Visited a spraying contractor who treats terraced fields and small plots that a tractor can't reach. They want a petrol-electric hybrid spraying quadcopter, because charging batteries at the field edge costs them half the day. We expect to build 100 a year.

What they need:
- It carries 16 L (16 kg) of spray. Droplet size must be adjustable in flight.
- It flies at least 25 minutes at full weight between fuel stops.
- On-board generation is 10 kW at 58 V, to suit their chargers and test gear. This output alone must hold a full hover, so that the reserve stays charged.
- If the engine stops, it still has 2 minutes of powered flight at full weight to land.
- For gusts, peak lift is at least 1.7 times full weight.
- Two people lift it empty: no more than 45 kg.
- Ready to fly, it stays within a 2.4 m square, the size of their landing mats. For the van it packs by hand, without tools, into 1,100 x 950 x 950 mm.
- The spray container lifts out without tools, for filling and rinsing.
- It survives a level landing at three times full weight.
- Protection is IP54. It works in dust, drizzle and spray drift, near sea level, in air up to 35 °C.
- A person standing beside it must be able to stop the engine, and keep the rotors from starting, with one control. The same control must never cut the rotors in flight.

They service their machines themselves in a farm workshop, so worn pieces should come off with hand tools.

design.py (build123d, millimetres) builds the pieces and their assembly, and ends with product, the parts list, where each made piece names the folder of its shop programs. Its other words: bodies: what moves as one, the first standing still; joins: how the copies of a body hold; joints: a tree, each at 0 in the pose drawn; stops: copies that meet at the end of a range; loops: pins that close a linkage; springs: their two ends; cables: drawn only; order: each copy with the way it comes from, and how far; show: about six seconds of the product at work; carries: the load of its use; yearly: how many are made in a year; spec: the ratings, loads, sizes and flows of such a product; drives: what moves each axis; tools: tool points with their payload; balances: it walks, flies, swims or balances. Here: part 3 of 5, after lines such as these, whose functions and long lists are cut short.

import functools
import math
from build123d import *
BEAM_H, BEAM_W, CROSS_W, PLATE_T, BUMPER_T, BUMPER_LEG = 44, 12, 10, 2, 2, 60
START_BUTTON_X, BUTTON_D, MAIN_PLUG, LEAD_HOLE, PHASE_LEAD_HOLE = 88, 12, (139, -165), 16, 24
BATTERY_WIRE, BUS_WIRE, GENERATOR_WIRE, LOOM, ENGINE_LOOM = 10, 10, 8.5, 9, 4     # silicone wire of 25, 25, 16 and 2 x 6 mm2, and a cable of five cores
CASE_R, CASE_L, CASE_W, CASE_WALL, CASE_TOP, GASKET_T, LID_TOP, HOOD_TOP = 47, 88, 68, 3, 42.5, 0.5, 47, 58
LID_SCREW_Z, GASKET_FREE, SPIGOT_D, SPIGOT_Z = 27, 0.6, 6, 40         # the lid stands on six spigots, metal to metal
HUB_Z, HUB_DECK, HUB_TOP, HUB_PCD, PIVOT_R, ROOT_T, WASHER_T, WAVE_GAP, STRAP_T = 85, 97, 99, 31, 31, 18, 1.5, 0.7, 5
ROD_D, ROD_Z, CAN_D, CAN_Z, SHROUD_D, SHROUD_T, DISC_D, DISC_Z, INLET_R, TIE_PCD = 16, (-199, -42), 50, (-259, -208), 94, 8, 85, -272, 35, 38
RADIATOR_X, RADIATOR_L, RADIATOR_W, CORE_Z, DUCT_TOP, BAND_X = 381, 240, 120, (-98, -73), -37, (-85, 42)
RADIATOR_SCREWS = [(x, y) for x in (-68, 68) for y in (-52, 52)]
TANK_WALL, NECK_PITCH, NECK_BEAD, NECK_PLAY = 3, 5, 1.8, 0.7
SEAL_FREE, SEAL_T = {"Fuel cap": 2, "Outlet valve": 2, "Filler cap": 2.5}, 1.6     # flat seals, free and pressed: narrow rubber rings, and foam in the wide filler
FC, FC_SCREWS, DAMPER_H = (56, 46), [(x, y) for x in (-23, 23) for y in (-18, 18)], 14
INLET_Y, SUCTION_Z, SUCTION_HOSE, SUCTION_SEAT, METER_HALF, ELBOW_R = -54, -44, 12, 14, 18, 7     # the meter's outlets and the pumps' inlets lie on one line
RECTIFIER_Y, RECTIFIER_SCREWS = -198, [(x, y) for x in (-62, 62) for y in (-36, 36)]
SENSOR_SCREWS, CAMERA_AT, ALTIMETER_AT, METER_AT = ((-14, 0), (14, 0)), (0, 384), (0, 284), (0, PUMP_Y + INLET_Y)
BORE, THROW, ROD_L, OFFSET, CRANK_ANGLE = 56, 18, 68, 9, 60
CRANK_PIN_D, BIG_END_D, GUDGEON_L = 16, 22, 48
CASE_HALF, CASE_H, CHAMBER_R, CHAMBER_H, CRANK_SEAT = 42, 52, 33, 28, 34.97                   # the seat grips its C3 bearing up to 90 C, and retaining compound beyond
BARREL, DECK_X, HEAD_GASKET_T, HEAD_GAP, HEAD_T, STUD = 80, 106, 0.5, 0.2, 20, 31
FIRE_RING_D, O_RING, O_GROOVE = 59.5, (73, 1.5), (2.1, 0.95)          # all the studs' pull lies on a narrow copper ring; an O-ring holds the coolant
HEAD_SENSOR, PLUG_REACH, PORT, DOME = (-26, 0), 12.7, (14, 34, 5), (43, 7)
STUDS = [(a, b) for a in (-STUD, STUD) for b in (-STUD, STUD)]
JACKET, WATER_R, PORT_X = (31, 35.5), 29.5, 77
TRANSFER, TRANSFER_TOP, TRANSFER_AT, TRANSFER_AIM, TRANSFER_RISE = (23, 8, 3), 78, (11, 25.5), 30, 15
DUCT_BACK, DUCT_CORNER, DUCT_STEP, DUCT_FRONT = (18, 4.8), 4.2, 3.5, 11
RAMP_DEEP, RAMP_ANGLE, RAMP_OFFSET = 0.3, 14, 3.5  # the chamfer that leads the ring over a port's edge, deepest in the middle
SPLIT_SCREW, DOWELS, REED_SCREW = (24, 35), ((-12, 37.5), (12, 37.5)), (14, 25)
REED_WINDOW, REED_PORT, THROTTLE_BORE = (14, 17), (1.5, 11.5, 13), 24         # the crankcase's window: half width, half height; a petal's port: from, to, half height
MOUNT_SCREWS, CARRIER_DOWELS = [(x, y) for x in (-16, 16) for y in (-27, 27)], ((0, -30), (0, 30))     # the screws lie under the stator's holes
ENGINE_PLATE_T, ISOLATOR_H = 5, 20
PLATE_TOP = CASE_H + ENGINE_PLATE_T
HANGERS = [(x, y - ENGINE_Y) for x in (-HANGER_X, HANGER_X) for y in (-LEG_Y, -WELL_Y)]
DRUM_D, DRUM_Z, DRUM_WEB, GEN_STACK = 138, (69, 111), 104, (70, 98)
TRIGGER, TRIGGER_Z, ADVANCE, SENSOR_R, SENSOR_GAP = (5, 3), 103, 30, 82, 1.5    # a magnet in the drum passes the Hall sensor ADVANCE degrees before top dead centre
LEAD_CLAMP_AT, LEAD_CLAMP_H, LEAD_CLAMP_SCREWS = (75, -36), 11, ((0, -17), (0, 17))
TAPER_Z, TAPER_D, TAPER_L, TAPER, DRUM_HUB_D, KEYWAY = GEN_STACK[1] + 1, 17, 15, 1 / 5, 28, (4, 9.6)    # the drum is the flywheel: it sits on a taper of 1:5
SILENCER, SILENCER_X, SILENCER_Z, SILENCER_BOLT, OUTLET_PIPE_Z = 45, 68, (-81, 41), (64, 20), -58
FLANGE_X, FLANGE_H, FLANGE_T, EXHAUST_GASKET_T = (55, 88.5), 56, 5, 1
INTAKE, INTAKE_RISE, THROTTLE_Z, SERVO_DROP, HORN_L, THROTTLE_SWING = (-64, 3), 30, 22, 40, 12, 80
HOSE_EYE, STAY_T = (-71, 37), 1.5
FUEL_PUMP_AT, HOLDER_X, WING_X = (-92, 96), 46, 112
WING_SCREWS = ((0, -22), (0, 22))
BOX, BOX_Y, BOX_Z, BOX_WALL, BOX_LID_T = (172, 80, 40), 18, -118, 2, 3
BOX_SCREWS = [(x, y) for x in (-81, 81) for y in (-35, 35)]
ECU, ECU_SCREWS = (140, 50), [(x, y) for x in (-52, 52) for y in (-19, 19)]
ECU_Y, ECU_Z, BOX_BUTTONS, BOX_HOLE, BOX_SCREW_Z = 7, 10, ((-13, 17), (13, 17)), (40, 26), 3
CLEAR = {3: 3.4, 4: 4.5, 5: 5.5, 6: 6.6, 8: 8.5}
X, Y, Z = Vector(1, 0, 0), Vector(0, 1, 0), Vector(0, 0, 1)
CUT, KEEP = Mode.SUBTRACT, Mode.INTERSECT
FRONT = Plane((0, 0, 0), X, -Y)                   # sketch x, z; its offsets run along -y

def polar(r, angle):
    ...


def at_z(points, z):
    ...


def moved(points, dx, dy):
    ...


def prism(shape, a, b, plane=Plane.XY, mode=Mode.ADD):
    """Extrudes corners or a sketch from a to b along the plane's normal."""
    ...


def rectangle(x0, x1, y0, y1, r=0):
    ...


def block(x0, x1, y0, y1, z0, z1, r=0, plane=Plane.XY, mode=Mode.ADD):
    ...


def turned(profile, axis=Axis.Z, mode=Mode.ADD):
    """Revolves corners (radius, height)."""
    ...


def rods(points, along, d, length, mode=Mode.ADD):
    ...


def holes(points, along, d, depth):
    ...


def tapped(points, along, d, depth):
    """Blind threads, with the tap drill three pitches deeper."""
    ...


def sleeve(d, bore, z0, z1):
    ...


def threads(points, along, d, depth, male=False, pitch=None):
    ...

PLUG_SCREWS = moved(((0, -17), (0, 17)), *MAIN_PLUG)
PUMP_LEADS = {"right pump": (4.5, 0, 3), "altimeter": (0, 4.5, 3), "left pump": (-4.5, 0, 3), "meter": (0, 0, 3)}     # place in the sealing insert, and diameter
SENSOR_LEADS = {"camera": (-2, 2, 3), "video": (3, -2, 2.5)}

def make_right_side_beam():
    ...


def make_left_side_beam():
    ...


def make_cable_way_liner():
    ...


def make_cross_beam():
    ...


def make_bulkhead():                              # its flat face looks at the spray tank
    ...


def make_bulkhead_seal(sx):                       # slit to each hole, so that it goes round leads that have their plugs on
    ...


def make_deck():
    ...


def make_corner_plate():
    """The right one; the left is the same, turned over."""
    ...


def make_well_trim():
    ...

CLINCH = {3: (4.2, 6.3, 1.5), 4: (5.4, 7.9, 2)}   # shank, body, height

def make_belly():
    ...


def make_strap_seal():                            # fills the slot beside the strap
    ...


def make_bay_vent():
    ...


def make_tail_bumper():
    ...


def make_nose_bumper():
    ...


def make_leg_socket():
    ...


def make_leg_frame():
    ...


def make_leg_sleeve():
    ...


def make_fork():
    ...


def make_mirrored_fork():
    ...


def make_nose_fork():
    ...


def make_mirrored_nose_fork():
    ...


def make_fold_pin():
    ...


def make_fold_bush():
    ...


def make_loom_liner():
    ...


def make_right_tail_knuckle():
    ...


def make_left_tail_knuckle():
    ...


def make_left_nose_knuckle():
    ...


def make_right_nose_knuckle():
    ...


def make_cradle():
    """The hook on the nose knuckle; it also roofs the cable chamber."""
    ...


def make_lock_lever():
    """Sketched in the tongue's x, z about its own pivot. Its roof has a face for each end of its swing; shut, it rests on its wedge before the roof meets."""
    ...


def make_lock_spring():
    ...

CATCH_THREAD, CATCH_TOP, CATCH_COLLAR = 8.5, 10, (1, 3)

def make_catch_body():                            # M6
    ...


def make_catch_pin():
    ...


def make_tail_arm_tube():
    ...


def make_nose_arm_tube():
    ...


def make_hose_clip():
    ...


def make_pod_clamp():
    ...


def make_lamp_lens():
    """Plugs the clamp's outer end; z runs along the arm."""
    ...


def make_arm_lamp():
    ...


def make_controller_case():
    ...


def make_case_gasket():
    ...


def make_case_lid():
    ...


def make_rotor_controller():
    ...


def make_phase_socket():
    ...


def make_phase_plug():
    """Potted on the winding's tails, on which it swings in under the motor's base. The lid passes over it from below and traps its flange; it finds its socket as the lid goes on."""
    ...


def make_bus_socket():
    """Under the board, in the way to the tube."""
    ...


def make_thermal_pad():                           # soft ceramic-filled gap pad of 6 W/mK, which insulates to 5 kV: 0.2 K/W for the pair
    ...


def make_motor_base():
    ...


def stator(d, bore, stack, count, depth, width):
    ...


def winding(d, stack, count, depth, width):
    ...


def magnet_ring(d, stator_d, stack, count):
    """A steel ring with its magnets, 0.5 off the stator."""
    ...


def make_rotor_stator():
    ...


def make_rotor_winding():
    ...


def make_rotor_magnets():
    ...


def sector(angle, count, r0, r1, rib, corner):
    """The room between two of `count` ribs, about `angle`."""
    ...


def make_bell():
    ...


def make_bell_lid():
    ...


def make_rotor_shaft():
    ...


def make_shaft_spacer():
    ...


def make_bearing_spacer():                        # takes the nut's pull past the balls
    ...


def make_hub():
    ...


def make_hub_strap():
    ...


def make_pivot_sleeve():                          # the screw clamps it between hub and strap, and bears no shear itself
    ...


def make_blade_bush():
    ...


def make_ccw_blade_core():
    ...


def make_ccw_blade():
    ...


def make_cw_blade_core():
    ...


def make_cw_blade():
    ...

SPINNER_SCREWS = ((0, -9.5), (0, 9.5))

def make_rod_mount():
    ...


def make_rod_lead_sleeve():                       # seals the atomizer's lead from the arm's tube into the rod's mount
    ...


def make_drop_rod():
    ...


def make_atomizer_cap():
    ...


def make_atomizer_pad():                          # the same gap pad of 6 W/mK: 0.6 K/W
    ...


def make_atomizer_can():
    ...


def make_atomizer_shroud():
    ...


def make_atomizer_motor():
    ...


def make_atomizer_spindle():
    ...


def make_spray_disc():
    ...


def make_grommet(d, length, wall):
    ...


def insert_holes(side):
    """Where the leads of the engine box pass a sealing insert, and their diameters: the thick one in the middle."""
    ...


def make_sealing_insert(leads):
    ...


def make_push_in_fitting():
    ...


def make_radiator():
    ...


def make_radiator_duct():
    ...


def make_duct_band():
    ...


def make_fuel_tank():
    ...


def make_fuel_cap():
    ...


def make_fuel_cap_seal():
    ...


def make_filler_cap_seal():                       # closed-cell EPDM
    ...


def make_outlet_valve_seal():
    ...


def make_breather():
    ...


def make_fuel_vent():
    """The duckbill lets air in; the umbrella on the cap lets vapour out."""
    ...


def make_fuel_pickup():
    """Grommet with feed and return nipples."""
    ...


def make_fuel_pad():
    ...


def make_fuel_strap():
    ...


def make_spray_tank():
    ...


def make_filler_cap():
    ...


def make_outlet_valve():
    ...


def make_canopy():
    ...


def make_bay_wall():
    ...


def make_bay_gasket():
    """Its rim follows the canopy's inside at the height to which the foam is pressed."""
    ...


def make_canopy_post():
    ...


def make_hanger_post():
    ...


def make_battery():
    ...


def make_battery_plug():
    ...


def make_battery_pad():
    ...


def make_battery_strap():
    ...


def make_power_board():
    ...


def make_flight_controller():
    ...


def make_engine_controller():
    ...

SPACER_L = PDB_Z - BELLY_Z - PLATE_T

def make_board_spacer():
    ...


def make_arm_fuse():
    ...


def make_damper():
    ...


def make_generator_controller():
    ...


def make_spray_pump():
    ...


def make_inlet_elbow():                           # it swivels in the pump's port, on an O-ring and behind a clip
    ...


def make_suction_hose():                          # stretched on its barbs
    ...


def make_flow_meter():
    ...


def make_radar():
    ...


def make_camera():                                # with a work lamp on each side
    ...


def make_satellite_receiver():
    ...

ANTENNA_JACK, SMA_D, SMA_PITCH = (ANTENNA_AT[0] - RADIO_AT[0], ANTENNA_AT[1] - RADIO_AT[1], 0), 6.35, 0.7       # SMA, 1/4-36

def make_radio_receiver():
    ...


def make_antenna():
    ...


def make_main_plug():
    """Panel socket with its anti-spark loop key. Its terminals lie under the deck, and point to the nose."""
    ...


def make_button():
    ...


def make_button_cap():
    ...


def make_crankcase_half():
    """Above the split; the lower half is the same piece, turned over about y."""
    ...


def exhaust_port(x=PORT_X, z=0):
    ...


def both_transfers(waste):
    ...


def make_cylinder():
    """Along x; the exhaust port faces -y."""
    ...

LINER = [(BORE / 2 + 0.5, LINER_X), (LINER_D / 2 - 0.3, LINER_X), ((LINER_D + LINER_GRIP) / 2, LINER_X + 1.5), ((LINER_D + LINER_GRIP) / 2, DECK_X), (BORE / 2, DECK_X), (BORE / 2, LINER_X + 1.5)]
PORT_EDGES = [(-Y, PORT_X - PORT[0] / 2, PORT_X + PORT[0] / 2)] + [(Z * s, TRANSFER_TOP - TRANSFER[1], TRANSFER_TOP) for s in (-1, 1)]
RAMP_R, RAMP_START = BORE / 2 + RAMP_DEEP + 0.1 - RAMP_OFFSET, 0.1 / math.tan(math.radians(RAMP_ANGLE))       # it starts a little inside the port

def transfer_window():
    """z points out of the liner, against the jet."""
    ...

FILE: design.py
def make_cylinder_liner():
    (w, h, r), run = TRANSFER, 1 / math.tan(math.radians(RAMP_ANGLE))
    with BuildPart() as window:
        block(-w / 2, w / 2, -h / 2, h / 2, -DUCT_FRONT, 6, r, Plane(transfer_window()))
    with BuildPart() as p:
        turned(LINER, Axis.X)
        prism(exhaust_port(), 15, BARREL / 2, FRONT, CUT)
        both_transfers(window.part)
        for way, *edges in PORT_EDGES:
            for s, x in zip((-1, 1), edges):
                x -= s * RAMP_START
                turned([(0, x), (RAMP_R, x), (RAMP_R - 1, x + s * run), (0, x + s * run)], Axis(way * RAMP_OFFSET, X), CUT)
    return p.part


def make_head_gasket():                           # soft copper, at 100 MPa under the four studs
    return sleeve(FIRE_RING_D, BORE + 0.5, 0, HEAD_GASKET_T)


WATER_PORTS = [(0, -WATER_R), (0, WATER_R)]


def make_cylinder_head():
    a = BARREL / 2
    with BuildPart() as p:
        block(-a, a, -a, a, 0, HEAD_T, 5)
        holes([(0, 0, 0)], Z, *DOME)
        holes([(0, 0, 0)], Z, FIRE_RING_D + 0.2, HEAD_GASKET_T - HEAD_GAP)
        turned(rectangle(*JACKET, 0, 11), mode=CUT)
        turned(rectangle(O_RING[0] / 2, O_RING[0] / 2 + O_GROOVE[0], 0, O_GROOVE[1]), mode=CUT)
        tapped(at_z([HEAD_SENSOR], HEAD_T), -Z, 5, 7.5)
        holes(at_z(STUDS, 0), Z, CLEAR[5], HEAD_T)
        holes([(0, 0, 0)], Z, 10, HEAD_T)         # spark plug, M10 x 1
        holes(at_z(WATER_PORTS, HEAD_T), -Z, 10, 10)
        holes(at_z(WATER_PORTS, HEAD_T), -Z, 9, 13)
    return p.part


def hexagon(flats, z0, z1):
    prism([polar(flats / math.sqrt(3), 60 * k) for k in range(6)], z0, z1)


def make_spark_plug():                            # M10 x 1
    with BuildPart() as p:
        turned([(0, -PLUG_REACH), (5, -PLUG_REACH), (5, 0), (7.5, 0), (7.5, 9), (4.5, 9), (4.5, 24), (0, 24)])
        hexagon(16, 2, 8)
    return p.part


def make_head_sensor():                           # M5
    with BuildPart() as p:
        rods([(0, 0, -6)], Z, 5, 18)
        hexagon(8, 0, 5)
    return p.part


def make_plug_cap():
    with BuildPart() as p:
        turned([(4.35, 10), (8, 10), (8, 30, 3), (0, 30), (0, 24), (4.35, 24)])
        rods([(0, 5, 22)], Y, 10, 16)
    return p.part


def make_hose_barb():                             # M10 x 1, for hose of 10 bore
    with BuildPart() as p:
        turned([(0, -8), (5, -8), (5, 16), (5.6, 16), (4.8, 21), (0, 21)])
        hexagon(14, 0, 5)
        holes([(0, 0, -8)], Z, 7, 29)
    return p.part


COOLANT_HOSE = 14


def make_hose_clamp(hose):
    r = hose / 2 - 0.2
    with BuildPart() as p:
        turned(rectangle(r, r + 0.7, 0, 6))
        block(r + 0.4, r + 2.6, -2.5, 2.5, 0, 6, 0.8)
    return p.part


def taper(z):
    return TAPER_D / 2 - (z - DRUM_Z[1] + TAPER_L) * TAPER / 2, z


def make_drum_key():                              # DIN 6885 A 4 x 4 x 10
    with BuildPart() as p:
        with BuildSketch(Plane.YZ.offset(KEYWAY[1] - 0.3 - KEYWAY[0])):
            with Locations((0, (TAPER_Z + DRUM_Z[1]) / 2)):
                SlotOverall(10, KEYWAY[0], rotation=90)
        extrude(amount=KEYWAY[0])
    return p.part


def make_crankshaft():
    seat, key = DRUM_Z[1], make_drum_key()
    with BuildPart() as p:
        turned([(0, 15), (30, 15), (30, 27), (11, 27), (11, CHAMBER_H), (8.5, CHAMBER_H), taper(seat - TAPER_L), taper(seat - 0.8), (5, seat - 0.8), (5, seat + 12), (0, seat + 12)])
        turned([(0, -15), (30, -15), (30, -27), (11, -27), (11, -CHAMBER_H), (8.5, -CHAMBER_H), (8.5, -CASE_H - 2), (0, -CASE_H - 2)])
        rods([(0, 0, -3)], Z, 60, 6)
        for s in (-1, 1):
            rods([(s * THROW, 0, s * 3)], Z * s, CRANK_PIN_D, 12)
        add(key, mode=CUT)
    return p.part


def make_big_end_bearing():
    return sleeve(BIG_END_D, CRANK_PIN_D + 0.04, -5.8, 5.8)


def make_connecting_rod():
    with BuildPart() as p:
        rods([(0, 0, -5.5)], Z, BIG_END_D + 6, 11)
        rods([(ROD_L, 0, -5.5)], Z, 18, 11)
        prism([(0, -7), (ROD_L, -4.5), (ROD_L, 4.5), (0, 7)], -3, 3)
        holes([(0, 0, -6)], Z, BIG_END_D, 12)
        holes([(ROD_L, 0, -6)], Z, 12.04, 12)
    return p.part


def make_piston():
    r = BORE / 2 - 0.04
    with BuildPart() as p:
        turned([(0, 19.8), (r, 19.8), (r, 16.5), (r - 2, 16.5), (r - 2, 15), (r, 15), (r, -18), (r - 2, -18), (r - 2, 8), (r - 5, 14.5), (0, 14.5)], Axis.X)
        for s in (-1, 1):
            rods([(0, 0, s * 5.7)], Z * s, 18, r - 7.7)
        holes([(0, 0, -r)], Z, 12, 2 * r)
    return p.part


def make_piston_ring():
    return sleeve(BORE - 0.02, BORE - 4.08, 15, 16.5)


def make_gudgeon_pin():
    return sleeve(12, 7, -GUDGEON_L / 2, GUDGEON_L / 2)


def make_crank_seal():                            # 17 x 28 x 7
    with BuildPart() as p:
        turned([(14, 0), (14, 7), (8.5, 7), (8.5, 3), (10, 3), (10, 5.5), (12.5, 5.5), (12.5, 0)])
    return p.part


WING_UNITS = [p for s in (-1, 1) for p in moved(WING_SCREWS, s * WING_X, 5)]
HOLDER_SCREWS = [(s * HOLDER_X, FUEL_PUMP_AT[0] + y) for s in (-1, 1) for y in (-7, 7)]
SENSOR_ANGLE = 180 - ADVANCE
SENSOR_AT, LEAD_CLAMP_HOLES = polar(SENSOR_R, SENSOR_ANGLE), moved(LEAD_CLAMP_SCREWS, *LEAD_CLAMP_AT)


def make_engine_plate():
    half = [(38, -74, 6), (38, -106, 4), (58, -106, 6), (102, -74, 10), (102, -40, 10), (132, -28, 8), (132, 38, 8), (102, 50, 10), (102, 88, 10), (70, 88, 10), (45, 56, 20)]
    with BuildPart() as p:
        prism(half + [(-x, y, r) for x, y, r in half[::-1]], 0, ENGINE_PLATE_T)
        for s, y in ((-1, -44), (1, -10)):        # the generator's leads lie behind the right window
            block(s * 48, s * 88, y, 22, 0, ENGINE_PLATE_T, 10, mode=CUT)
        holes([(0, 0, 0)], Z, 30, ENGINE_PLATE_T)
        holes(at_z(MOUNT_SCREWS + list(CARRIER_DOWELS), 0), Z, CLEAR[5], ENGINE_PLATE_T)
        holes(at_z(LEAD_CLAMP_HOLES, 0), Z, 3, ENGINE_PLATE_T)
        holes(at_z(HANGERS, 0), Z, CLEAR[6], ENGINE_PLATE_T)
        holes(at_z(WING_UNITS + HOLDER_SCREWS + [SENSOR_AT], 0), Z, CLEAR[4], ENGINE_PLATE_T)
    return p.part


def make_lead_clamp():                            # holds the generator's leads down, 3.5 under the drum's rim
    r = GENERATOR_WIRE / 2
    with BuildPart() as p:
        block(-5, 5, -20.5, 20.5, 0, LEAD_CLAMP_H, 3)
        prism([(-3 * r - 0.2, -1), (3 * r + 0.2, -1), (3 * r + 0.2, 2 * r, r), (-3 * r - 0.2, 2 * r, r)], -5, 5, Plane.YZ, CUT)
        holes(at_z(LEAD_CLAMP_SCREWS, 0), Z, CLEAR[3], LEAD_CLAMP_H)
    return p.part


def make_isolator():
    """A steel cup is rolled over the stud's head, so that the engine's weight presses the rubber between them, and nothing drops if it tears."""
    with BuildPart() as p:
        turned([(3, 0), (10, 0), (10, 14, 2), (6.5, 14), (6.5, ISOLATOR_H - 2), (8, ISOLATOR_H - 2), (8, ISOLATOR_H), (3, ISOLATOR_H), (3, ISOLATOR_H + 10), (0, ISOLATOR_H + 10), (0, 9), (3, 9)])
    return p.part


STATOR_CARRIER = [(11, PLATE_TOP - 4), (14.1, PLATE_TOP - 4), (14.6, PLATE_TOP - 3.5), (14.6, PLATE_TOP), (37, PLATE_TOP), (37, PLATE_TOP + 5), (22.5, PLATE_TOP + 5), (22.5, GEN_STACK[0]), (19.98, GEN_STACK[0]),
                  (19.98, GEN_STACK[1] - 1), (19.5, GEN_STACK[1] - 0.5), (11, GEN_STACK[1] - 0.5)]

def make_stator_carrier():
    with BuildPart() as p:
        turned(STATOR_CARRIER)
        holes(at_z(MOUNT_SCREWS, PLATE_TOP), Z, CLEAR[5], 5)
        holes(at_z(CARRIER_DOWELS, PLATE_TOP), Z, 4.03, 5)                                         # two dowels centre it on the crankcase
    return p.part


def make_generator_stator():
    return stator(120, 40.04, GEN_STACK, 24, 18, 7)


def make_generator_winding():
    return winding(120, GEN_STACK, 24, 18, 7)


def make_generator_magnets():
    return magnet_ring(DRUM_D - 5.1, 120, GEN_STACK, 28)


DRUM = [(DRUM_D / 2 - 2.5, DRUM_Z[0]), (DRUM_D / 2, DRUM_Z[0]), (DRUM_D / 2, DRUM_Z[1] - 2), (DRUM_D / 2 - 2, DRUM_Z[1]), taper(DRUM_Z[1]), taper(TAPER_Z), (DRUM_HUB_D / 2, TAPER_Z), (DRUM_HUB_D / 2, DRUM_WEB),
        (DRUM_D / 2 - 4.5, DRUM_WEB), (DRUM_D / 2 - 4.5, GEN_STACK[1] + 1), (DRUM_D / 2 - 2.5, GEN_STACK[1] + 1)]


def make_generator_drum():
    with BuildPart() as p:
        turned(DRUM)
        for k in range(10):
            prism(sector(36 * k, 10, 24, 59, 6, 3.5), DRUM_WEB, DRUM_Z[1], mode=CUT)
        block(0, KEYWAY[1], -KEYWAY[0] / 2, KEYWAY[0] / 2, TAPER_Z, DRUM_Z[1], mode=CUT)
        for s in (-1, 1):                         # for the trigger magnet, and one with its other pole outward as a counterweight
            holes([(s * DRUM_D / 2, 0, TRIGGER_Z)], X * -s, TRIGGER[0] + 0.1, TRIGGER[1] + 0.1)
    return p.part


def silencer_body(side):
    """A square tube along z, whose +y face lies on its flange."""
    a, rise = SILENCER / 2, side * OFFSET
    with BuildPart() as p:
        block(-a, a, -a, a, *SILENCER_Z, 2)
        block(1 - a, a - 1, 1 - a, a - 1, *SILENCER_Z, 1, mode=CUT)
        bolts = [(side * (SILENCER_BOLT[0] - SILENCER_X), 0, rise + s * SILENCER_BOLT[1]) for s in (-1, 1)]
        holes([(x, -a, z) for x, _, z in bolts], Y, 13.1, SILENCER)
        prism(exhaust_port(side * (PORT_X - SILENCER_X), rise), -a, 0, FRONT, CUT)
        holes([(0, 0, OUTLET_PIPE_Z)], -Y, 22.1, a)
    return p.part


def make_right_silencer():
    return silencer_body(1)


def make_left_silencer():
    return silencer_body(-1)


def exhaust_face(thickness):
    """Flat, with the cylinder's x as its own."""
    with BuildPart() as p:
        block(*FLANGE_X, -FLANGE_H / 2, FLANGE_H / 2, 0, thickness, 5)
        prism(exhaust_port(), 0, thickness, mode=CUT)
        holes([(SILENCER_BOLT[0], s * SILENCER_BOLT[1], 0) for s in (-1, 1)], Z, CLEAR[5], thickness)
    return p.part


def make_exhaust_flange():
    return exhaust_face(FLANGE_T)


def make_exhaust_gasket():
    return exhaust_face(EXHAUST_GASKET_T)


def make_silencer_end():
    a = SILENCER / 2
    with BuildPart() as p:
        block(-a, a, -a, a, 0, 1, 2)
    return p.part


def make_silencer_sleeve():
    return sleeve(13, 10, 0, SILENCER + 2)


def make_exhaust_pipe():
    return sleeve(22, 19, -25, 12)


REED_SCREWS = [(x * REED_SCREW[0], z * (REED_SCREW[1] + 8)) for x in (-1, 1) for z in (-1, 1)]
INTAKE_PLANE = Plane((0, *INTAKE), X, (0, -math.cos(math.radians(INTAKE_RISE)), math.sin(math.radians(INTAKE_RISE))))
THROTTLE_SCREWS = ((-20, 10), (20, -10))


def make_reed_valve():
    a, b, h = REED_PORT
    with BuildPart() as p:
        block(-26, 26, -39, 39, CASE_HALF, CASE_HALF + 2, 3, FRONT)
        for s in (-1, 1):
            block(s * a, s * b, -h, h, CASE_HALF, CASE_HALF + 2, 2, FRONT, CUT)
            block(s * (a - 0.5), s * (b + 0.5), -h - 0.5, h + 1.5, CASE_HALF - 0.4, CASE_HALF, 3, FRONT)
        holes([(x, -CASE_HALF, z) for x, z in REED_SCREWS], -Y, CLEAR[4], 2)
    return p.part


def make_intake():
    face, (w, h) = -CASE_HALF - 2, REED_WINDOW
    top, low = (INTAKE_PLANE.from_local_coords((0, y, 0)) for y in (17, -17))
    with BuildPart() as p:
        prism([(face, -39), (face, 39), (face - 6, 39), (face - 6, top.Z + 4, 4.5), (top.Y, top.Z), (low.Y, low.Z, 2), (face - 6, low.Z - 11, 4.5), (face - 6, -39)], -26, 26, Plane.YZ)
        block(-w, w, -h - 5, h - 2, -face, 4 - face, 5, FRONT, CUT)
        holes([INTAKE_PLANE.origin], -INTAKE_PLANE.z_dir, THROTTLE_BORE, 26)
        tapped([INTAKE_PLANE.from_local_coords(s) for s in THROTTLE_SCREWS], -INTAKE_PLANE.z_dir, 4, 9)
        holes([(x, face, z) for x, z in REED_SCREWS], -Y, CLEAR[4], 6)
    return p.part


SERVO_SCREWS = [(-SERVO_DROP + y, THROTTLE_Z) for y in (-16, 2)]


def make_throttle_body():
    """With its injector and the servo's bracket; z runs toward the filter."""
    with BuildPart() as p:
        block(-26, 26, -16, 16, 0, 5, 7)
        rods([(0, 0, 0)], Z, 30, 46)
        rods([(-21, 0, THROTTLE_Z)], X, 11, 39)
        rods([(0, 12, 14)], Y, 13, 13)
        block(12, 15, -SERVO_DROP - 23, -8, THROTTLE_Z - 8, THROTTLE_Z + 8)
        holes([(0, 0, 0)], Z, THROTTLE_BORE, 46)
        holes([(-21, 0, THROTTLE_Z)], X, 5.06, 36)
        holes(at_z(THROTTLE_SCREWS, 0), Z, CLEAR[4], 5)
        holes([(12, y, z) for y, z in SERVO_SCREWS], X, CLEAR[3], 3)
    return p.part


def make_hose_stay():
    """Flat, in the throttle body's y and z. Its eye keeps the petrol hose away from the silencers."""
    (low, z), (high, _), (ey, ez) = *SERVO_SCREWS, HOSE_EYE
    with BuildPart() as p:
        prism([(high + 5, z - 5, 4), (high + 5, z + 5, 4), (ey + 8, ez + 8, 8), (ey - 8, ez + 8, 7.5), (ey - 8, ez - 8, 8), (low - 4, z - 5, 4)], 0, STAY_T)
        holes(at_z(SERVO_SCREWS, 0), Z, CLEAR[3], STAY_T)
        holes(at_z([HOSE_EYE], 0), Z, 9, STAY_T)
    return p.part


HORN_TIP = polar(HORN_L, 90 + THROTTLE_SWING / 2)


def horn():
    """A lever on the x axis, at the shut end of its swing."""
    prism(rectangle(-4, HORN_L + 4, -4, 4, 3.9), -27, -21.1, Plane((0, 0, 0), (0, *HORN_TIP), X))
    holes([(-27, *HORN_TIP)], X, 3, 5.9)


def make_butterfly():
    with BuildPart() as p:
        horn()
        rods([(-22, 0, 0)], X, 5, 36.9)
        rods([(0, 0, -0.5)], Z, THROTTLE_BORE - 0.3, 1)
    return p.part


def make_servo():
    with BuildPart() as p:
        block(-21, 12, -23, 7, -6.5, 6.5, 1)
        holes([(-21, 0, 0)], X, 5.06, 8)
        holes([(12, y + SERVO_DROP, 0) for y, _ in SERVO_SCREWS], -X, 3, 7)
    return p.part


def make_servo_horn():
    with BuildPart() as p:
        horn()
        rods([(-22, 0, 0)], X, 5, 8.9)
    return p.part


def make_throttle_link():
    with BuildPart() as p:
        block(-4, 4, -SERVO_DROP - 4, 4, 0, 2, 3.9)
        holes([(0, 0, 0), (0, -SERVO_DROP, 0)], Z, 4.2, 2)
    return p.part


def make_link_screw():                            # shoulder 4 x 2.2, M3
    with BuildPart() as p:
        turned([(0, -4), (1.5, -4), (1.5, 0), (2, 0), (2, 2.2), (3.5, 2.2), (3.5, 4.7, 0.5), (0, 4.7)])
        with BuildSketch(Plane.XY.offset(3)):
            RegularPolygon(1, 6, major_radius=False)
        extrude(amount=2, mode=CUT)
    return p.part


def make_air_filter():
    with BuildPart() as p:
        turned([(14.5, 36), (19, 36), (19, 48), (35, 54, 4), (35, 74, 30), (27, 118), (15, 118), (15, 48), (14.5, 48)])
    return p.part


def make_filter_cap():
    with BuildPart() as p:
        turned([(0, 114), (15, 114), (15, 118), (25, 118), (25, 122, 2), (0, 122)])
    return p.part


def make_fuel_pump():
    with BuildPart() as p:
        turned([(0, -66), (1.7, -66), (1.7, -49), (17, -49, 2), (17, 49, 2), (1.7, 49), (1.7, 64), (0, 64)], Axis.X)
        rods([(49, 0, 8)], X, 3.4, 15)
    return p.part


PUMP_SEAT = 36.4


def make_pump_sleeve():
    return sleeve(PUMP_SEAT + 0.3, 33.2, 22, 46)


def make_pump_holder():
    """From the fuel pump's axis."""
    foot = PLATE_TOP - FUEL_PUMP_AT[1]
    with BuildPart() as p:
        turned([(PUMP_SEAT / 2, 22), (20.7, 22), (20.7, 52, 3), (13, 52), (13, 49), (PUMP_SEAT / 2, 49)], Axis.X)
        block(HOLDER_X - 6, HOLDER_X + 6, -13, 13, foot, -12, 2)
        holes([(0, 0, 0)], X, PUMP_SEAT, 49)
        holes([(HOLDER_X, y, foot) for y in (-7, 7)], Z, 3.1, 14)
    return p.part


def make_coolant_pump():
    with BuildPart() as p:
        block(-17, 17, -28, 28, 0, 9, 5)
        rods([(0, -26, 22)], Y, 34, 52)
        rods([(0, 26, 22)], Y, 10, 16)
        rods([(10, -14, 22)], X, 10, 22)
        block(-17, 17, -20, 26, 34, 70, 8)        # expansion tank
        holes(at_z(WING_SCREWS, 0), Z, 4, 8)
    return p.part


def make_ignition_module():
    with BuildPart() as p:
        block(-17, 17, -30, 30, 0, 26, 4)
        chamfer(p.faces().sort_by(Axis.Z)[-1].edges(), 2)
        holes(at_z(WING_SCREWS, 0), Z, 4, 8)
    return p.part


def make_crank_sensor():
    with BuildPart() as p:
        eye = TRIGGER_Z - PLATE_TOP
        block(-6, 6, -6, 6, 0, eye + 5, 2)
        rods([(0, 0, eye)], X, 8, SENSOR_R - DRUM_D / 2 - SENSOR_GAP)
        holes([(0, 0, 0)], Z, 4, 8)
    return p.part


BOX_TOP = BOX_Z + BOX[2]
BOX_ROOM = rectangle(BOX_WALL - BOX[0] / 2, BOX[0] / 2 - BOX_WALL, BOX_WALL - BOX[1] / 2, BOX[1] / 2 - BOX_WALL, 20)


def make_engine_box():
    a, b, h = BOX[0] / 2, BOX[1] / 2, BOX[2] - GASKET_T
    with BuildPart() as p:
        block(-a, a, -b, b, 0, h, 4)
        prism(BOX_ROOM, BOX_WALL, h, mode=CUT)
        rods(at_z(moved(ECU_SCREWS, 0, ECU_Y), 0), Z, 7, ECU_Z)
        holes(at_z(BOX_SCREWS, 0), Z, CLEAR[3], h)
        holes(at_z(BOX_SCREWS, 0), Z, 6.2, BOX_SCREW_Z)
        tapped(at_z(moved(ECU_SCREWS, 0, ECU_Y), ECU_Z), -Z, 3, 5.5)
        holes([(x, -b, z) for x, z in BOX_BUTTONS], Y, BUTTON_D + 0.3, BOX_WALL)
        holes([(s * BOX_HOLE[0], b, BOX_HOLE[1]) for s in (-1, 1)], -Y, LEAD_HOLE, BOX_WALL)       # cable ways
    return p.part


def make_engine_box_gasket():
    a, b = BOX[0] / 2, BOX[1] / 2
    with BuildPart() as p:
        block(-a, a, -b, b, 0, GASKET_FREE, 4)
        prism(BOX_ROOM, 0, GASKET_FREE, mode=CUT)
        holes(at_z(BOX_SCREWS, 0), Z, CLEAR[3], GASKET_FREE)
    return p.part


def make_engine_box_lid():
    a, b = BOX[0] / 2, BOX[1] / 2
    with BuildPart() as p:
        block(-a, a, -b, b, 0, BOX_LID_T, 4)
        block(-25, 25, MOUNT_SCREWS[0][1] - BOX_Y - 8, 0, 0, BOX_LID_T, 6)
        holes(at_z(BOX_SCREWS, 0), Z, 3, BOX_LID_T)
        holes(at_z(moved(MOUNT_SCREWS, 0, -BOX_Y), 0), Z, CLEAR[5], BOX_LID_T)
    return p.part


def make_box_spacer():
    return sleeve(10, 6, BOX_TOP + BOX_LID_T, -CASE_H)


# ---------------------------------------------------------------- standard parts
CAP_HEAD, BUTTON_HEAD = {3: 5.5, 4: 7, 5: 8.5, 6: 10}, {3: (5.7, 1.65), 4: (7.6, 2.2), 5: (9.5, 2.75), 6: (10.5, 3.3), 8: (14, 4.4)}
KEY = {3: 2, 4: 2.5, 5: 3, 6: 4, 8: 5}
BEARINGS = {6001: (12, 17.1, 28, 8), 6003: (17, 22.8, 35, 10)}


def make_screw(kind, d, length):
    across, high = (CAP_HEAD[d], d) if kind == "Cap" else BUTTON_HEAD[d] if kind == "Button" else (1.93 * d, 0.8 * d)
    crown = [(across / 2, high * 0.9), (across * 0.45, high)] if kind == "Cap" else [(across / 2, high * 0.15), (across * 0.44, high * 0.45), (across * 0.24, high)]
    with BuildPart() as p:
        turned([(0, -length), (d * 0.38, -length), (d / 2, d * 0.12 - length), (d / 2, 0), (across / 2, 0), *crown, (0, high)])
        with BuildSketch(Plane.XY.offset(high * 0.45)):
            RegularPolygon(KEY[round(d)] * (0.6 if kind == "Cap" else 0.48), 6, major_radius=False)
        extrude(amount=high, mode=CUT)
    return p.part


def make_nut(d, flats, high, collar=0):
    with BuildPart() as p:
        hexagon(flats, 0, high)
        turned([(0, 0), (flats / 2, 0), (flats * 0.6, flats * 0.07), (flats * 0.6, high - flats * 0.07), (flats / 2, high), (0, high)], mode=KEEP)
        if collar:
            rods([(0, 0, high)], Z, flats * 0.9, collar)
        holes([(0, 0, 0)], Z, d, high + collar)
    return p.part


def make_clinch_nut(d):
    shank, body, high = CLINCH[d]
    with BuildPart() as p:
        turned([(d / 2, -0.9), (shank / 2, -0.9), (shank / 2, 0), (body / 2, 0), (body / 2, high), (d / 2, high)])
    return p.part


def make_o_ring(bore, cord):
    with BuildPart() as p:
        Torus((bore + cord) / 2, cord / 2)
    return p.part


def make_magnet(d, high):
    with BuildPart() as p:
        rods([(0, 0, 0)], Z, d, high)
        chamfer(p.edges().filter_by(GeomType.CIRCLE), 0.2)
    return p.part


def make_dowel(d, length):
    with BuildPart() as p:
        turned([(0, 0), (d * 0.4, 0), (d / 2, d * 0.1), (d / 2, length - d * 0.1), (d * 0.4, length), (0, length)])
    return p.part


def make_bearing_ring(size, outer):
    bore, race, d, width = BEARINGS[size]
    return sleeve(d, race + 0.1, 0, width) if outer else sleeve(race, bore, 0, width)


# ---------------------------------------------------------------- the pieces
PIECES, BUILD = {}, {}
ALU, HARD_ALU, SHEET_ALU, STAINLESS, LAMINATE = "aluminium 6061-T6", "aluminium 7075-T6", "aluminium 5052-H32", "stainless steel 303", "phenolic laminate"
BLACK, NYLON, RUBBER, CARBON = "#1c1c1e anodised", "#1f1f21 plastic", "black rubber", "#2a2c31 plastic"


def made(name, make, material, finish, **more):
    PIECES[name], BUILD[name] = {"folder": make.__name__[5:], "material": material, "finish": finish, **more}, make


def bought(name, make, what, material, finish, grams, **more):
    PIECES[name], BUILD[name] = {"bought": what, "material": material, "finish": finish, "grams": grams, **more}, make


def standard(name, what, make, *sizes, **more):
    PIECES[name], BUILD[name] = {"bought": what, **more}, functools.partial(make, *sizes)
    return name


made("Right side beam", make_right_side_beam, ALU, BLACK)
made("Left side beam", make_left_side_beam, ALU, BLACK)
made("Cross beam", make_cross_beam, ALU, BLACK)
made("Bulkhead", make_bulkhead, ALU, BLACK)
made("Deck", make_deck, LAMINATE, CARBON)
made("Belly plate", make_belly, LAMINATE, CARBON)
made("Corner plate", make_corner_plate, SHEET_ALU, BLACK)
made("Tail bumper", make_tail_bumper, SHEET_ALU, BLACK)
made("Nose bumper", make_nose_bumper, SHEET_ALU, BLACK)
made("Leg socket", make_leg_socket, ALU, BLACK)
made("Leg frame", make_leg_frame, ALU, BLACK)
made("Leg sleeve", make_leg_sleeve, "rubber EPDM", RUBBER)
made("Fork", make_fork, HARD_ALU, BLACK)
made("Mirrored fork", make_mirrored_fork, HARD_ALU, BLACK)
made("Nose fork", make_nose_fork, HARD_ALU, BLACK)
made("Mirrored nose fork", make_mirrored_nose_fork, HARD_ALU, BLACK)
made("Fold pin", make_fold_pin, "stainless steel 420", "stainless steel", threads=threads([(0, 0, -36)], Z, 8, 8.5, True))
made("Fold bush", make_fold_bush, "phosphor bronze", "bronze")
made("Right tail knuckle", make_right_tail_knuckle, HARD_ALU, BLACK)
made("Left tail knuckle", make_left_tail_knuckle, HARD_ALU, BLACK)
made("Right nose knuckle", make_right_nose_knuckle, HARD_ALU, BLACK)
made("Left nose knuckle", make_left_nose_knuckle, HARD_ALU, BLACK)
made("Cradle", make_cradle, "PA12", NYLON)
made("Lock lever", make_lock_lever, HARD_ALU, BLACK)
made("Lock spring", make_lock_spring, "stainless steel 304", "stainless steel")
made("Hose clip", make_hose_clip, "PA12", NYLON)
made("Pod clamp", make_pod_clamp, ALU, BLACK)
made("Lamp lens", make_lamp_lens, "PA12", "#e6e8ea plastic")
made("Controller case", make_controller_case, ALU, BLACK)
made("Case gasket", make_case_gasket, "silicone", RUBBER)
made("Case lid", make_case_lid, ALU, BLACK)
made("Rotor controller", make_rotor_controller, "FR4", "green plastic")
made("Thermal pad", make_thermal_pad, "silicone", "#8d939a plastic")
made("Motor base", make_motor_base, ALU, BLACK)
made("Bell", make_bell, ALU, BLACK)
made("Bell lid", make_bell_lid, SHEET_ALU, BLACK)
made("Rotor shaft", make_rotor_shaft, STAINLESS, "stainless steel", threads=threads([(0, 0, 40)], Z, 10, 6.3, True, 1))
made("Shaft spacer", make_shaft_spacer, STAINLESS, "stainless steel")
made("Bearing spacer", make_bearing_spacer, STAINLESS, "stainless steel")
made("Hub", make_hub, HARD_ALU, BLACK)
made("Hub strap", make_hub_strap, HARD_ALU, BLACK)
made("Pivot sleeve", make_pivot_sleeve, "stainless steel 420", "stainless steel")
made("Blade bush", make_blade_bush, "phosphor bronze", "bronze")
made("CCW blade core", make_ccw_blade_core, "PA6-GF30", "#4b4f5a plastic")
made("CW blade core", make_cw_blade_core, "PA6-GF30", "#4b4f5a plastic")
made("CCW blade", make_ccw_blade, "PA6-GF30", "#4b4f5a plastic")
made("CW blade", make_cw_blade, "PA6-GF30", "#4b4f5a plastic")
made("Rod mount", make_rod_mount, ALU, BLACK)
made("Atomizer cap", make_atomizer_cap, ALU, BLACK)
made("Atomizer pad", make_atomizer_pad, "silicone", "#8d939a plastic")
made("Atomizer can", make_atomizer_can, ALU, BLACK)
made("Atomizer shroud", make_atomizer_shroud, "PA12", NYLON)
made("Spray disc", make_spray_disc, "PA12", NYLON)
made("Radiator duct", make_radiator_duct, "PA12", NYLON)
made("Fuel tank", make_fuel_tank, "HDPE", "#dcefe9 plastic")
made("Fuel cap", make_fuel_cap, "PA12", NYLON)
made("Fuel pad", make_fuel_pad, "rubber NBR", RUBBER)
made("Fuel cap seal", make_fuel_cap_seal, "rubber NBR", RUBBER)
made("Filler cap seal", make_filler_cap_seal, "foam", RUBBER)
made("Outlet valve seal", make_outlet_valve_seal, "rubber EPDM", RUBBER)
made("Spray tank", make_spray_tank, "HDPE", "#f2f2f0 plastic")
made("Filler cap", make_filler_cap, "PA12", NYLON)
made("Canopy", make_canopy, "ASA", "#f0d414 plastic")
made("Bay wall", make_bay_wall, "PA12", NYLON)
made("Bay gasket", make_bay_gasket, "foam", RUBBER)
made("Canopy post", make_canopy_post, ALU, BLACK, threads=threads([(0, 0, -8)], Z, 4, 6.5, True))
made("Hanger post", make_hanger_post, HARD_ALU, BLACK, threads=threads([(0, 0, -12)], Z, 5, 10.5, True))
made("Battery pad", make_battery_pad, "rubber EPDM", RUBBER)
made("Power board", make_power_board, "FR4", NYLON)
made("Flight controller", make_flight_controller, "FR4", "green plastic")
made("Engine controller", make_engine_controller, "FR4", "green plastic")
made("Crankcase half", make_crankcase_half, ALU, BLACK)
made("Cylinder", make_cylinder, ALU, "#55575a anodised")
made("Cylinder liner", make_cylinder_liner, "cast iron", "steel")
made("Head gasket", make_head_gasket, "copper", "copper")
made("Cylinder head", make_cylinder_head, ALU, "#55575a anodised")
made("Engine plate", make_engine_plate, ALU, "#6d6f73 anodised")
made("Lead clamp", make_lead_clamp, "PA12", NYLON)
made("Stator carrier", make_stator_carrier, ALU, BLACK)
made("Generator drum", make_generator_drum, HARD_ALU, BLACK)
made("Right silencer", make_right_silencer, "mild steel S235", "#6e4631 paint")
made("Left silencer", make_left_silencer, "mild steel S235", "#6e4631 paint")
made("Exhaust flange", make_exhaust_flange, "mild steel S235", "#6e4631 paint")
made("Silencer end", make_silencer_end, "mild steel S235", "#6e4631 paint")
made("Silencer sleeve", make_silencer_sleeve, "mild steel S235", "#4a3a32 paint")
made("Exhaust pipe", make_exhaust_pipe, "mild steel S235", "#4a3a32 paint")
made("Intake", make_intake, ALU, BLACK)
made("Throttle link", make_throttle_link, "phosphor bronze", "bronze")
made("Hose stay", make_hose_stay, "stainless steel 304", "stainless steel")
made("Pump holder", make_pump_holder, "PA12", NYLON)
made("Engine box", make_engine_box, ALU, BLACK)
made("Engine box gasket", make_engine_box_gasket, "silicone", RUBBER)
made("Engine box lid", make_engine_box_lid, SHEET_ALU, BLACK)
made("Box spacer", make_box_spacer, ALU, BLACK)

ROTOR_SET, GENERATOR_SET = "frameless outer-rotor motor 92 x 18, 36 slots, 42 poles, 58 V 4500 W, 90 rpm/V, winding cast in resin", "frameless starter-generator 120 x 28, 58 V 10000 W at 7500 rpm, magnets for 150 C, winding cast in resin"
SPINNER, THROTTLE, SERVO = "sealed brushless motor 30 x 38 with driver, 58 V 60 W, 16000 rpm", "throttle body 24 mm with injector 12 V 200 mL/min and air thermistor", "servo 5 V 0.6 N m"
CRANK_SET, PISTON_SET = "crankshaft set with rods and needle bearings, 36 stroke, 16 mm pins", "piston kit 56 mm"
bought("Tail arm tube", make_tail_arm_tube, "carbon fibre tube 40 x 37, cut and drilled", "carbon fibre", CARBON, 152)
bought("Nose arm tube", make_nose_arm_tube, "carbon fibre tube 40 x 37, cut shorter and drilled", "carbon fibre", CARBON, 148)
bought("Drop rod", make_drop_rod, "carbon fibre tube 16 x 13", "carbon fibre", CARBON, 17)
PLUNGER = "stainless index plunger with rest position, pin 4, stroke 5, M6"
bought("Catch body", make_catch_body, PLUNGER, "stainless steel", "stainless steel", 4, threads=threads([(0, 0, 0)], -Z, 6, CATCH_THREAD, True))
bought("Catch pin", make_catch_pin, PLUNGER, "stainless steel", "blackened steel", 4)
bought("Blade washer", functools.partial(sleeve, 24, 12.2, 0, WASHER_T), "plastic thrust washer 12 x 24 x 1.5", "acetal (POM)", NYLON, 0.7)
bought("Rotor stator", make_rotor_stator, ROTOR_SET, "steel", "steel", 330)
bought("Rotor winding", make_rotor_winding, ROTOR_SET, "copper", "copper", 265)
bought("Rotor magnets", make_rotor_magnets, ROTOR_SET, "steel", "blackened steel", 170)
bought("Phase plug", make_phase_plug, "sealed three-pole bulkhead plug with 4 mm bullets, 60 A, 120 A for seconds", "rubber EPDM", RUBBER, 7)
bought("Phase socket", make_phase_socket, "three-pole board socket for 4 mm bullets, 60 A, 120 A for seconds", "plastic", "#e08a1e plastic", 5)
bought("Bus socket", make_bus_socket, "keyed two-pole board socket for 4 mm bullets, 60 A, 120 A for seconds", "plastic", "#e08a1e plastic", 4)
bought("Arm lamp", make_arm_lamp, "LED module 12 V 1 W, 36 round", "aluminium", "white plastic", 6)
bought("Atomizer motor", make_atomizer_motor, SPINNER, "aluminium", BLACK, 70, threads=threads(at_z(SPINNER_SCREWS, 0), Z, 3, 7))
bought("Atomizer spindle", make_atomizer_spindle, SPINNER, "steel", "steel", 45, threads=threads([(0, 0, DISC_Z - 2 - CAN_Z[0])], -Z, 4, 6, True))
bought("Push-in fitting", make_push_in_fitting, "push-in fitting for 8 mm tube with anti-drip check valve 0.2 bar, M6 long thread", "brass", "nickel", 11, threads=threads([(0, 0, 0)], -Z, 6, 17, True, -1))
bought("Radiator", make_radiator, "aluminium radiator 240 x 120 x 25 with filler plug and relief valve", "aluminium", BLACK, 430, threads=threads(at_z(RADIATOR_SCREWS, CORE_Z[1]), -Z, 4, 9))
bought("Cable way liner", make_cable_way_liner, "edge grommet strip, cut to length", "rubber EPDM", RUBBER, 1)
SEALS = {-1: "Left bulkhead seal", 1: "Right bulkhead seal"}
for bay_side, seal in SEALS.items():
    bought(seal, functools.partial(make_bulkhead_seal, bay_side), f"split cable entry insert for a 28 x 24 opening, {4 + (bay_side < 0)} leads", "rubber EPDM", RUBBER, 6)
bought("Rod lead sleeve", make_rod_lead_sleeve, "cable sleeve 3 mm for a 10 mm hole", "rubber EPDM", RUBBER, 2)
bought("Strap seal", make_strap_seal, "open grommet for flat cable 25 wide, for a 32 x 6 slot", "rubber EPDM", RUBBER, 1.2)
bought("Bay vent", make_bay_vent, "push-in membrane vent for an 8 mm hole, IP67", "rubber EPDM", RUBBER, 0.6)
bought("Loom liner", make_loom_liner, "oval cable sleeve for a 24 x 13 slot", "rubber EPDM", RUBBER, 1)
bought("Well trim", make_well_trim, "edge trim with a lip, cut to length", "rubber EPDM", RUBBER, 40)
bought("Duct band", make_duct_band, "stainless cable tie 9 wide", "stainless steel", "blackened steel", 8, flexible=True)
bought("Fuel pickup", make_fuel_pickup, "tank fitting with grommet, dip tube, filter and level probe", "rubber NBR", "#77797c plastic", 35)
bought("Breather", make_breather, "duckbill breather valve for a 4 mm hole", "rubber FKM", RUBBER, 0.3)
bought("Fuel vent", make_fuel_vent, "duckbill and umbrella valve for a 4 mm hole, opens both ways at 0.03 bar", "rubber FKM", RUBBER, 0.4)
bought("Fuel strap", make_fuel_strap, "hook-and-loop webbing strap 25 x 800", "fabric", NYLON, 20, flexible=True)
bought("Battery strap", make_battery_strap, "hook-and-loop webbing strap 25 x 650", "fabric", NYLON, 16, flexible=True)
bought("Outlet valve", make_outlet_valve, "tank outlet with strainer and self-closing coupling, 38 x 5", "PA6-GF30", NYLON, 45)
bought("Battery", make_battery, "lithium polymer battery 14S 51.8 V 10 Ah 30C in a hard case, with 250 A slow fuse, thermistor, and a protection board that limits charging to 20 A and reports on CAN", "plastic", "#30343c plastic", 3600)
bought("Battery plug", make_battery_plug, "keyed two-pole plug with signal contacts, 300 A", "plastic", NYLON, 45)
bought("Board spacer", make_board_spacer, "hexagon spacer M3 x 6, male and female", "brass", "nickel", 1.3, threads=threads([(0, 0, SPACER_L)], -Z, 3, 5) + threads([(0, 0, 0)], -Z, 3, 8, True))
bought("Arm fuse", make_arm_fuse, "slow fuse 80 A, 80 V, for soldering to a board", "plastic", "white plastic", 8)
bought("Damper", make_damper, "rubber bobbin 7 x 14, M3 both ends", "rubber", "#2f62c4 plastic", 1.5, threads=threads([(0, 0, 0), (0, 0, DAMPER_H - 6)], Z, 3, 6))
bought("Generator controller", make_generator_controller, "starter-generator controller and rectifier 58 V 200 A, regulated over CAN, sealed, with flying leads, on a water-cooled plate of 0.05 K/W with 10 mm barbs", "aluminium", BLACK, 720, threads=threads(at_z(RECTIFIER_SCREWS, 0), Z, 4, 10))
bought("Spray pump", make_spray_pump, "brushless diaphragm pump with driver 58 V 60 W, 0.48 MPa", "plastic", NYLON, 360)
bought("Inlet elbow", make_inlet_elbow, "quick-attach elbow for a pump's port, 9 mm barb", "PP", NYLON, 4)
bought("Suction hose", make_suction_hose, "hose 12 x 9, cut to length", "rubber EPDM", RUBBER, 2.5)
bought("Suction clamp", functools.partial(make_hose_clamp, SUCTION_HOSE), "stainless ear clamp for a 12 mm hose", "stainless steel", "stainless steel", 1.6)
SENSOR_THREADS = threads(at_z(SENSOR_SCREWS, 0), -Z, 3, 8)
bought("Flow meter", make_flow_meter, "flow meter 5 V with two outlets", "plastic", "white plastic", 55)
bought("Radar", make_radar, "radar 24 GHz, 12 V 2 W", "plastic", NYLON, 95, threads=SENSOR_THREADS)
bought("Camera", make_camera, "camera with work lamps 12 V 5 W", "aluminium", BLACK, 90, threads=SENSOR_THREADS)
bought("Satellite receiver", make_satellite_receiver, "RTK satellite receiver with antenna 5 V, one of a moving-base pair that gives heading", "plastic", NYLON, 25)
bought("Radio receiver", make_radio_receiver, "data and video radio 2.4 GHz 5 V, with SMA jack", "plastic", NYLON, 30, threads=threads([Vector(ANTENNA_JACK) - Z * PLATE_T], -Z, SMA_D, 6, True, SMA_PITCH))
bought("Antenna", make_antenna, "rod antenna 2.4 GHz, SMA", "plastic", NYLON, 9, threads=threads([(0, 0, 0)], -Z, SMA_D, 6.5, False, SMA_PITCH))
bought("Main plug", make_main_plug, "panel socket with anti-spark loop key, 300 A", "plastic", "#e08a1e plastic", 60, threads=threads(at_z(moved(PLUG_SCREWS, -MAIN_PLUG[0], -MAIN_PLUG[1]), 0), Z, 3, 7))
START, STOP = "sealed push button 12 mm, 12 V 2 A", "sealed latching push button 12 mm, two poles that open, 12 V 3 A"
for button, kind in (("Button", START), ("Stop button", STOP)):
    bought(button, make_button, kind, "stainless steel", "stainless steel", 7, threads=threads([(0, 0, 0)], -Z, BUTTON_D, 12, True, 1))
bought("Green button cap", make_button_cap, START, "plastic", "#1f8a4c plastic", 0.5)
bought("Red button cap", make_button_cap, STOP, "plastic", "#c42430 plastic", 0.5)
bought("Crankshaft", make_crankshaft, CRANK_SET, "steel", "steel", 835, threads=threads([(0, 0, DRUM_Z[1])], Z, 10, 12, True, 1))
bought("Drum key", make_drum_key, "parallel key DIN 6885 A 4 x 4 x 10", "steel", "steel", 1.2)
bought("Connecting rod", make_connecting_rod, CRANK_SET, "steel", "steel", 52)
bought("Big end bearing", make_big_end_bearing, CRANK_SET, "steel", "brass", 10)
bought("Piston", make_piston, PISTON_SET, "aluminium", "aluminium", 90)
bought("Piston ring", make_piston_ring, PISTON_SET, "cast iron", "blackened steel", 3.6)

bought("Gudgeon pin", make_gudgeon_pin, "gudgeon pin 12 x 48", "steel", "steel", 28)
bought("Crank seal", make_crank_seal, "shaft seal 17 x 28 x 7 FKM", "rubber FKM", RUBBER, 5)
bought("Spark plug", make_spark_plug, "spark plug CMR7H, M10 x 1, reach 12.7, hexagon 16", "steel", "white plastic", 18, threads=threads([(0, 0, 0)], -Z, 10, PLUG_REACH, True, 1))
bought("Head sensor", make_head_sensor, "screw-in thermistor M5, 10 k, to 200 C", "brass", "brass", 3, threads=threads([(0, 0, 0)], -Z, 5, 6, True))
bought("Exhaust gasket", make_exhaust_gasket, "exhaust gasket, graphite on a steel core, 1 thick", "graphite", "#55575a paint", 3)
bought("Plug cap", make_plug_cap, "screened spark plug cap", "silicone", RUBBER, 14)
bought("Hose barb", make_hose_barb, "hose barb 10 mm, M10 x 1", "aluminium", "aluminium", 6, threads=threads([(0, 0, 0)], -Z, 10, 8, True, 1))
bought("Hose clamp", functools.partial(make_hose_clamp, COOLANT_HOSE), "stainless ear clamp for a 14 mm hose", "stainless steel", "stainless steel", 2)
bought("Isolator", make_isolator, "captive isolator 20 x 20 for hanging loads, FKM in a steel cup, M6 male and female", "rubber FKM", RUBBER, 24, threads=threads([(0, 0, 0)], Z, 6, 9) + threads([(0, 0, ISOLATOR_H)], Z, 6, 10, True))
bought("Generator stator", make_generator_stator, GENERATOR_SET, "steel", "steel", 1065)
bought("Generator winding", make_generator_winding, GENERATOR_SET, "copper", "copper", 670)
bought("Generator magnets", make_generator_magnets, GENERATOR_SET, "steel", "blackened steel", 505)
bought("Reed valve", make_reed_valve, "reed valve plate with two petals", "aluminium", BLACK, 22)
bought("Throttle body", make_throttle_body, THROTTLE, "aluminium", "#8a8d92 paint", 120)
bought("Butterfly", make_butterfly, THROTTLE, "brass", "brass", 14, threads=threads([(-27, *HORN_TIP)], X, 3, 5.9))
bought("Servo", make_servo, SERVO, "aluminium", BLACK, 26, threads=threads([(12, y + SERVO_DROP, 0) for y, _ in SERVO_SCREWS], -X, 3, 7))
bought("Servo horn", make_servo_horn, SERVO, "aluminium", "aluminium", 3, threads=threads([(-27, *HORN_TIP)], X, 3, 5.9))
bought("Link screw", make_link_screw, "shoulder screw 4 x 2.2, M3", "stainless steel", "stainless steel", 1, threads=threads([(0, 0, 0)], -Z, 3, 4, True))
bought("Air filter", make_air_filter, "foam air filter with end cap, 30 mm neck", "foam", "#18181a plastic", 35)
bought("Filter cap", make_filter_cap, "foam air filter with end cap, 30 mm neck", "plastic", "#b3202e plastic", 10)
bought("Fuel pump", make_fuel_pump, "in-line fuel pump with filter and regulator 12 V 15 W, 3 bar", "steel", "chrome", 210)
bought("Pump sleeve", make_pump_sleeve, "rubber mounting sleeve for a 34 mm pump", "rubber NBR", RUBBER, 4)
bought("Coolant pump", make_coolant_pump, "coolant pump 12 V 15 W, 8 L/min, with 50 mL diaphragm expansion tank", "plastic", NYLON, 180, threads=threads(at_z(WING_SCREWS, 0), Z, 4, 8))
bought("Ignition module", make_ignition_module, "twin ignition module 12 V 8 W", "aluminium", "#8a8d92 paint", 150, threads=threads(at_z(WING_SCREWS, 0), Z, 4, 8))
bought("Crank sensor", make_crank_sensor, "unipolar Hall crank sensor 5 V", "plastic", NYLON, 12, threads=threads([(0, 0, 0)], Z, 4, 8))
INSERTS = {-1: "Left sealing insert", 1: "Right sealing insert"}
INSERT_LEADS = {**{insert: insert_holes(side) for side, insert in INSERTS.items()}, "Pump lead insert": PUMP_LEADS, "Camera lead insert": SENSOR_LEADS}
for insert, its_leads in INSERT_LEADS.items():
    bought(insert, functools.partial(make_sealing_insert, its_leads), f"split sealing insert for a {LEAD_HOLE} mm hole, {len(its_leads)} leads", "rubber NBR", RUBBER, 2)

# ---------------------------------------------------------------- placing, in the order of assembly
PLACES, BODIES, JOINS, ORDER, JOINTS, STOPS, SPRINGS, DRIVES, LOOPS, CABLES = {}, {"frame": []}, [], [], [], [], [], [], [], []


def point(frame, p=(0, 0, 0)):
    return (frame * Pos(Vector(p))).position


def way_of(frame, v):
    return point(frame, v) - frame.position


def listed(v):
    return [round(c, 5) for c in v]


def facing(at, z_dir, x_dir=None):
    return Plane(origin=at, x_dir=x_dir, z_dir=z_dir).location


def join(how, a, *others):
    JOINS.extend([a, b, how] for b in others)


class Bench:
    """A sub-assembly: its pieces are placed in its frame, step by step."""

    def __init__(self, name=None, frame=Location(), body="frame"):
        self.name, self.frame, self.body, self.steps = name, frame, body, [] if name else ORDER

    def copy(self, piece, place=Location(), body=None):
        PLACES.setdefault(piece, []).append(self.frame * place)
        name = f"{piece}-{len(PLACES[piece])}"
        BODIES.setdefault(body or self.body, []).append(name)
        return name

    def step(self, names, way=Z, travel=60, **more):
        self.steps.append({"put": names, **(more or ({"from": listed(way_of(self.frame, way)), "travel": travel} if self.steps else {}))})
        return names

    def put(self, piece, place=Location(), way=Z, travel=60, body=None, **more):
        return self.step([self.copy(piece, place, body)], way, travel, **more)[0]

    def screw_on(self, piece, place, way, travel=20):
        """A cap with its seal, on a tank's neck. The pressed seal keeps it from turning back."""
        place = Pos(way * SEAL_T) * place
        cap, inward = Bench(f"sealed {piece.lower()}", self.frame * place, piece.lower()), -Z if "cap" in piece else Z
        shell = cap.put(piece)
        join("glue", shell, cap.put(f"{piece} seal", Pos(0, 0, min(inward.Z, 0) * SEAL_FREE[piece]), inward))
        if "cap" in piece:
            join("press", shell, cap.put("Fuel vent") if piece == "Fuel cap" else cap.put("Breather", way=inward))
        ORDER.append({"group": cap.name, "steps": cap.steps})
        self.steps.append({"put": ["@" + cap.name], "from": listed(way_of(self.frame, way)), "travel": travel, "lead": NECK_PITCH, "at": listed((self.frame * place).position)})
        joint(piece.lower(), self.body, piece.lower(), self.frame, place.position, way, "screw", pitch=NECK_PITCH, range=[0, 900], comes_out=True)

    def each(self, piece, places, way=Z, travel=60, body=None, **more):
        return self.step([self.copy(piece, p, body) for p in places], way, travel, **more)

    def take(self, other, way=Z, travel=100, **more):
        ORDER.append({"group": other.name, "steps": other.steps})
        self.step(["@" + other.name], way, travel, **more)

    def screws(self, kind, d, length, points, along, body=None, **more):
        size = f"{d}x{length}" if kind == "Tapping" else f"M{d}x{length}"
        norm = {"Cap": "ISO4762", "Button": "ISO7380", "Tapping": "TAPPING"}[kind]
        piece = standard(f"{kind} screw {size}", f"{norm} {size}", make_screw, kind, d, length, finish="blackened steel" if kind == "Cap" else "stainless steel")
        return self.each(piece, [facing(p, -along) for p in points], -along, length + 8, body, **more)

    def lock_nuts(self, d, points, way, body=None):
        sizes = {3: (5.5, 2.4, 1.6), 4: (7, 3.2, 1.8), 5: (8, 4.7, 1.5), 8: (13, 6.8, 2.4)}[d]
        return self.each(standard(f"Lock nut M{d}", f"ISO10511 M{d}", make_nut, d, *sizes), [facing(p, way) for p in points], way, 15, body)

    def thin_nuts(self, d, points, way, body=None):
        return self.each(standard(f"Thin nut M{d}", f"ISO4035 M{d}x1", make_nut, d, d + 6, d / 2), [facing(p, way) for p in points], way, 22, body)

    def bolt(self, d, length, at, along, grip):
        self.screws("Button" if length <= 40 else "Cap", d, length, [Vector(at) - along * grip / 2], along)
        self.lock_nuts(d, [Vector(at) + along * grip / 2], along)

    def bearing(self, size, place, way, outer_body, inner_body, travel=40):
        rings = [self.copy(standard(f"Bearing {size} {ring} ring", f"BEARING {size}", make_bearing_ring, size, ring == "outer"), place, body) for ring, body in (("outer", outer_body), ("inner", inner_body))]
        return self.step(rings, way, travel)

    def grommet(self, holder, d, length, wall, at, way):
        piece = f"Grommet {d}"
        bought(piece, functools.partial(make_grommet, d, length, wall), f"cable sleeve for a {d} mm hole", "rubber EPDM", RUBBER, 1)
        join("press", holder, self.put(piece, facing(at, way), way, length + 4))

    def clinch_nuts(self, holder, d, points, way):
        """Broaching nuts, the clinch nut's kind for laminates"""
        join("press", holder, *self.each(standard(f"Clinch nut M{d}", f"CLINCH M{d}", make_clinch_nut, d), [facing(p, way) for p in points], way))

    def button(self, colour, at, wall):
        place = facing(at, -Y)
        self.step([self.copy("Stop button" if colour == "Red" else "Button", place), self.copy(f"{colour} button cap", place)], -Y, 30)
        self.thin_nuts(BUTTON_D, [Vector(at) + Y * wall], Y)


def locked(holder, fasteners):
    """Threadlocker, on what turns with a rotor or the crank. Other screws in metal threads get its weak grade"""
    join("glue", holder, *fasteners)


def joint(name, on, moves, frame, at=(0, 0, 0), axis=Z, kind="hinge", **more):
    JOINTS.append({"name": name, "type": kind, "on": on, "moves": moves, "at": listed(point(frame, at)), "axis": listed(way_of(frame, axis)), **more})
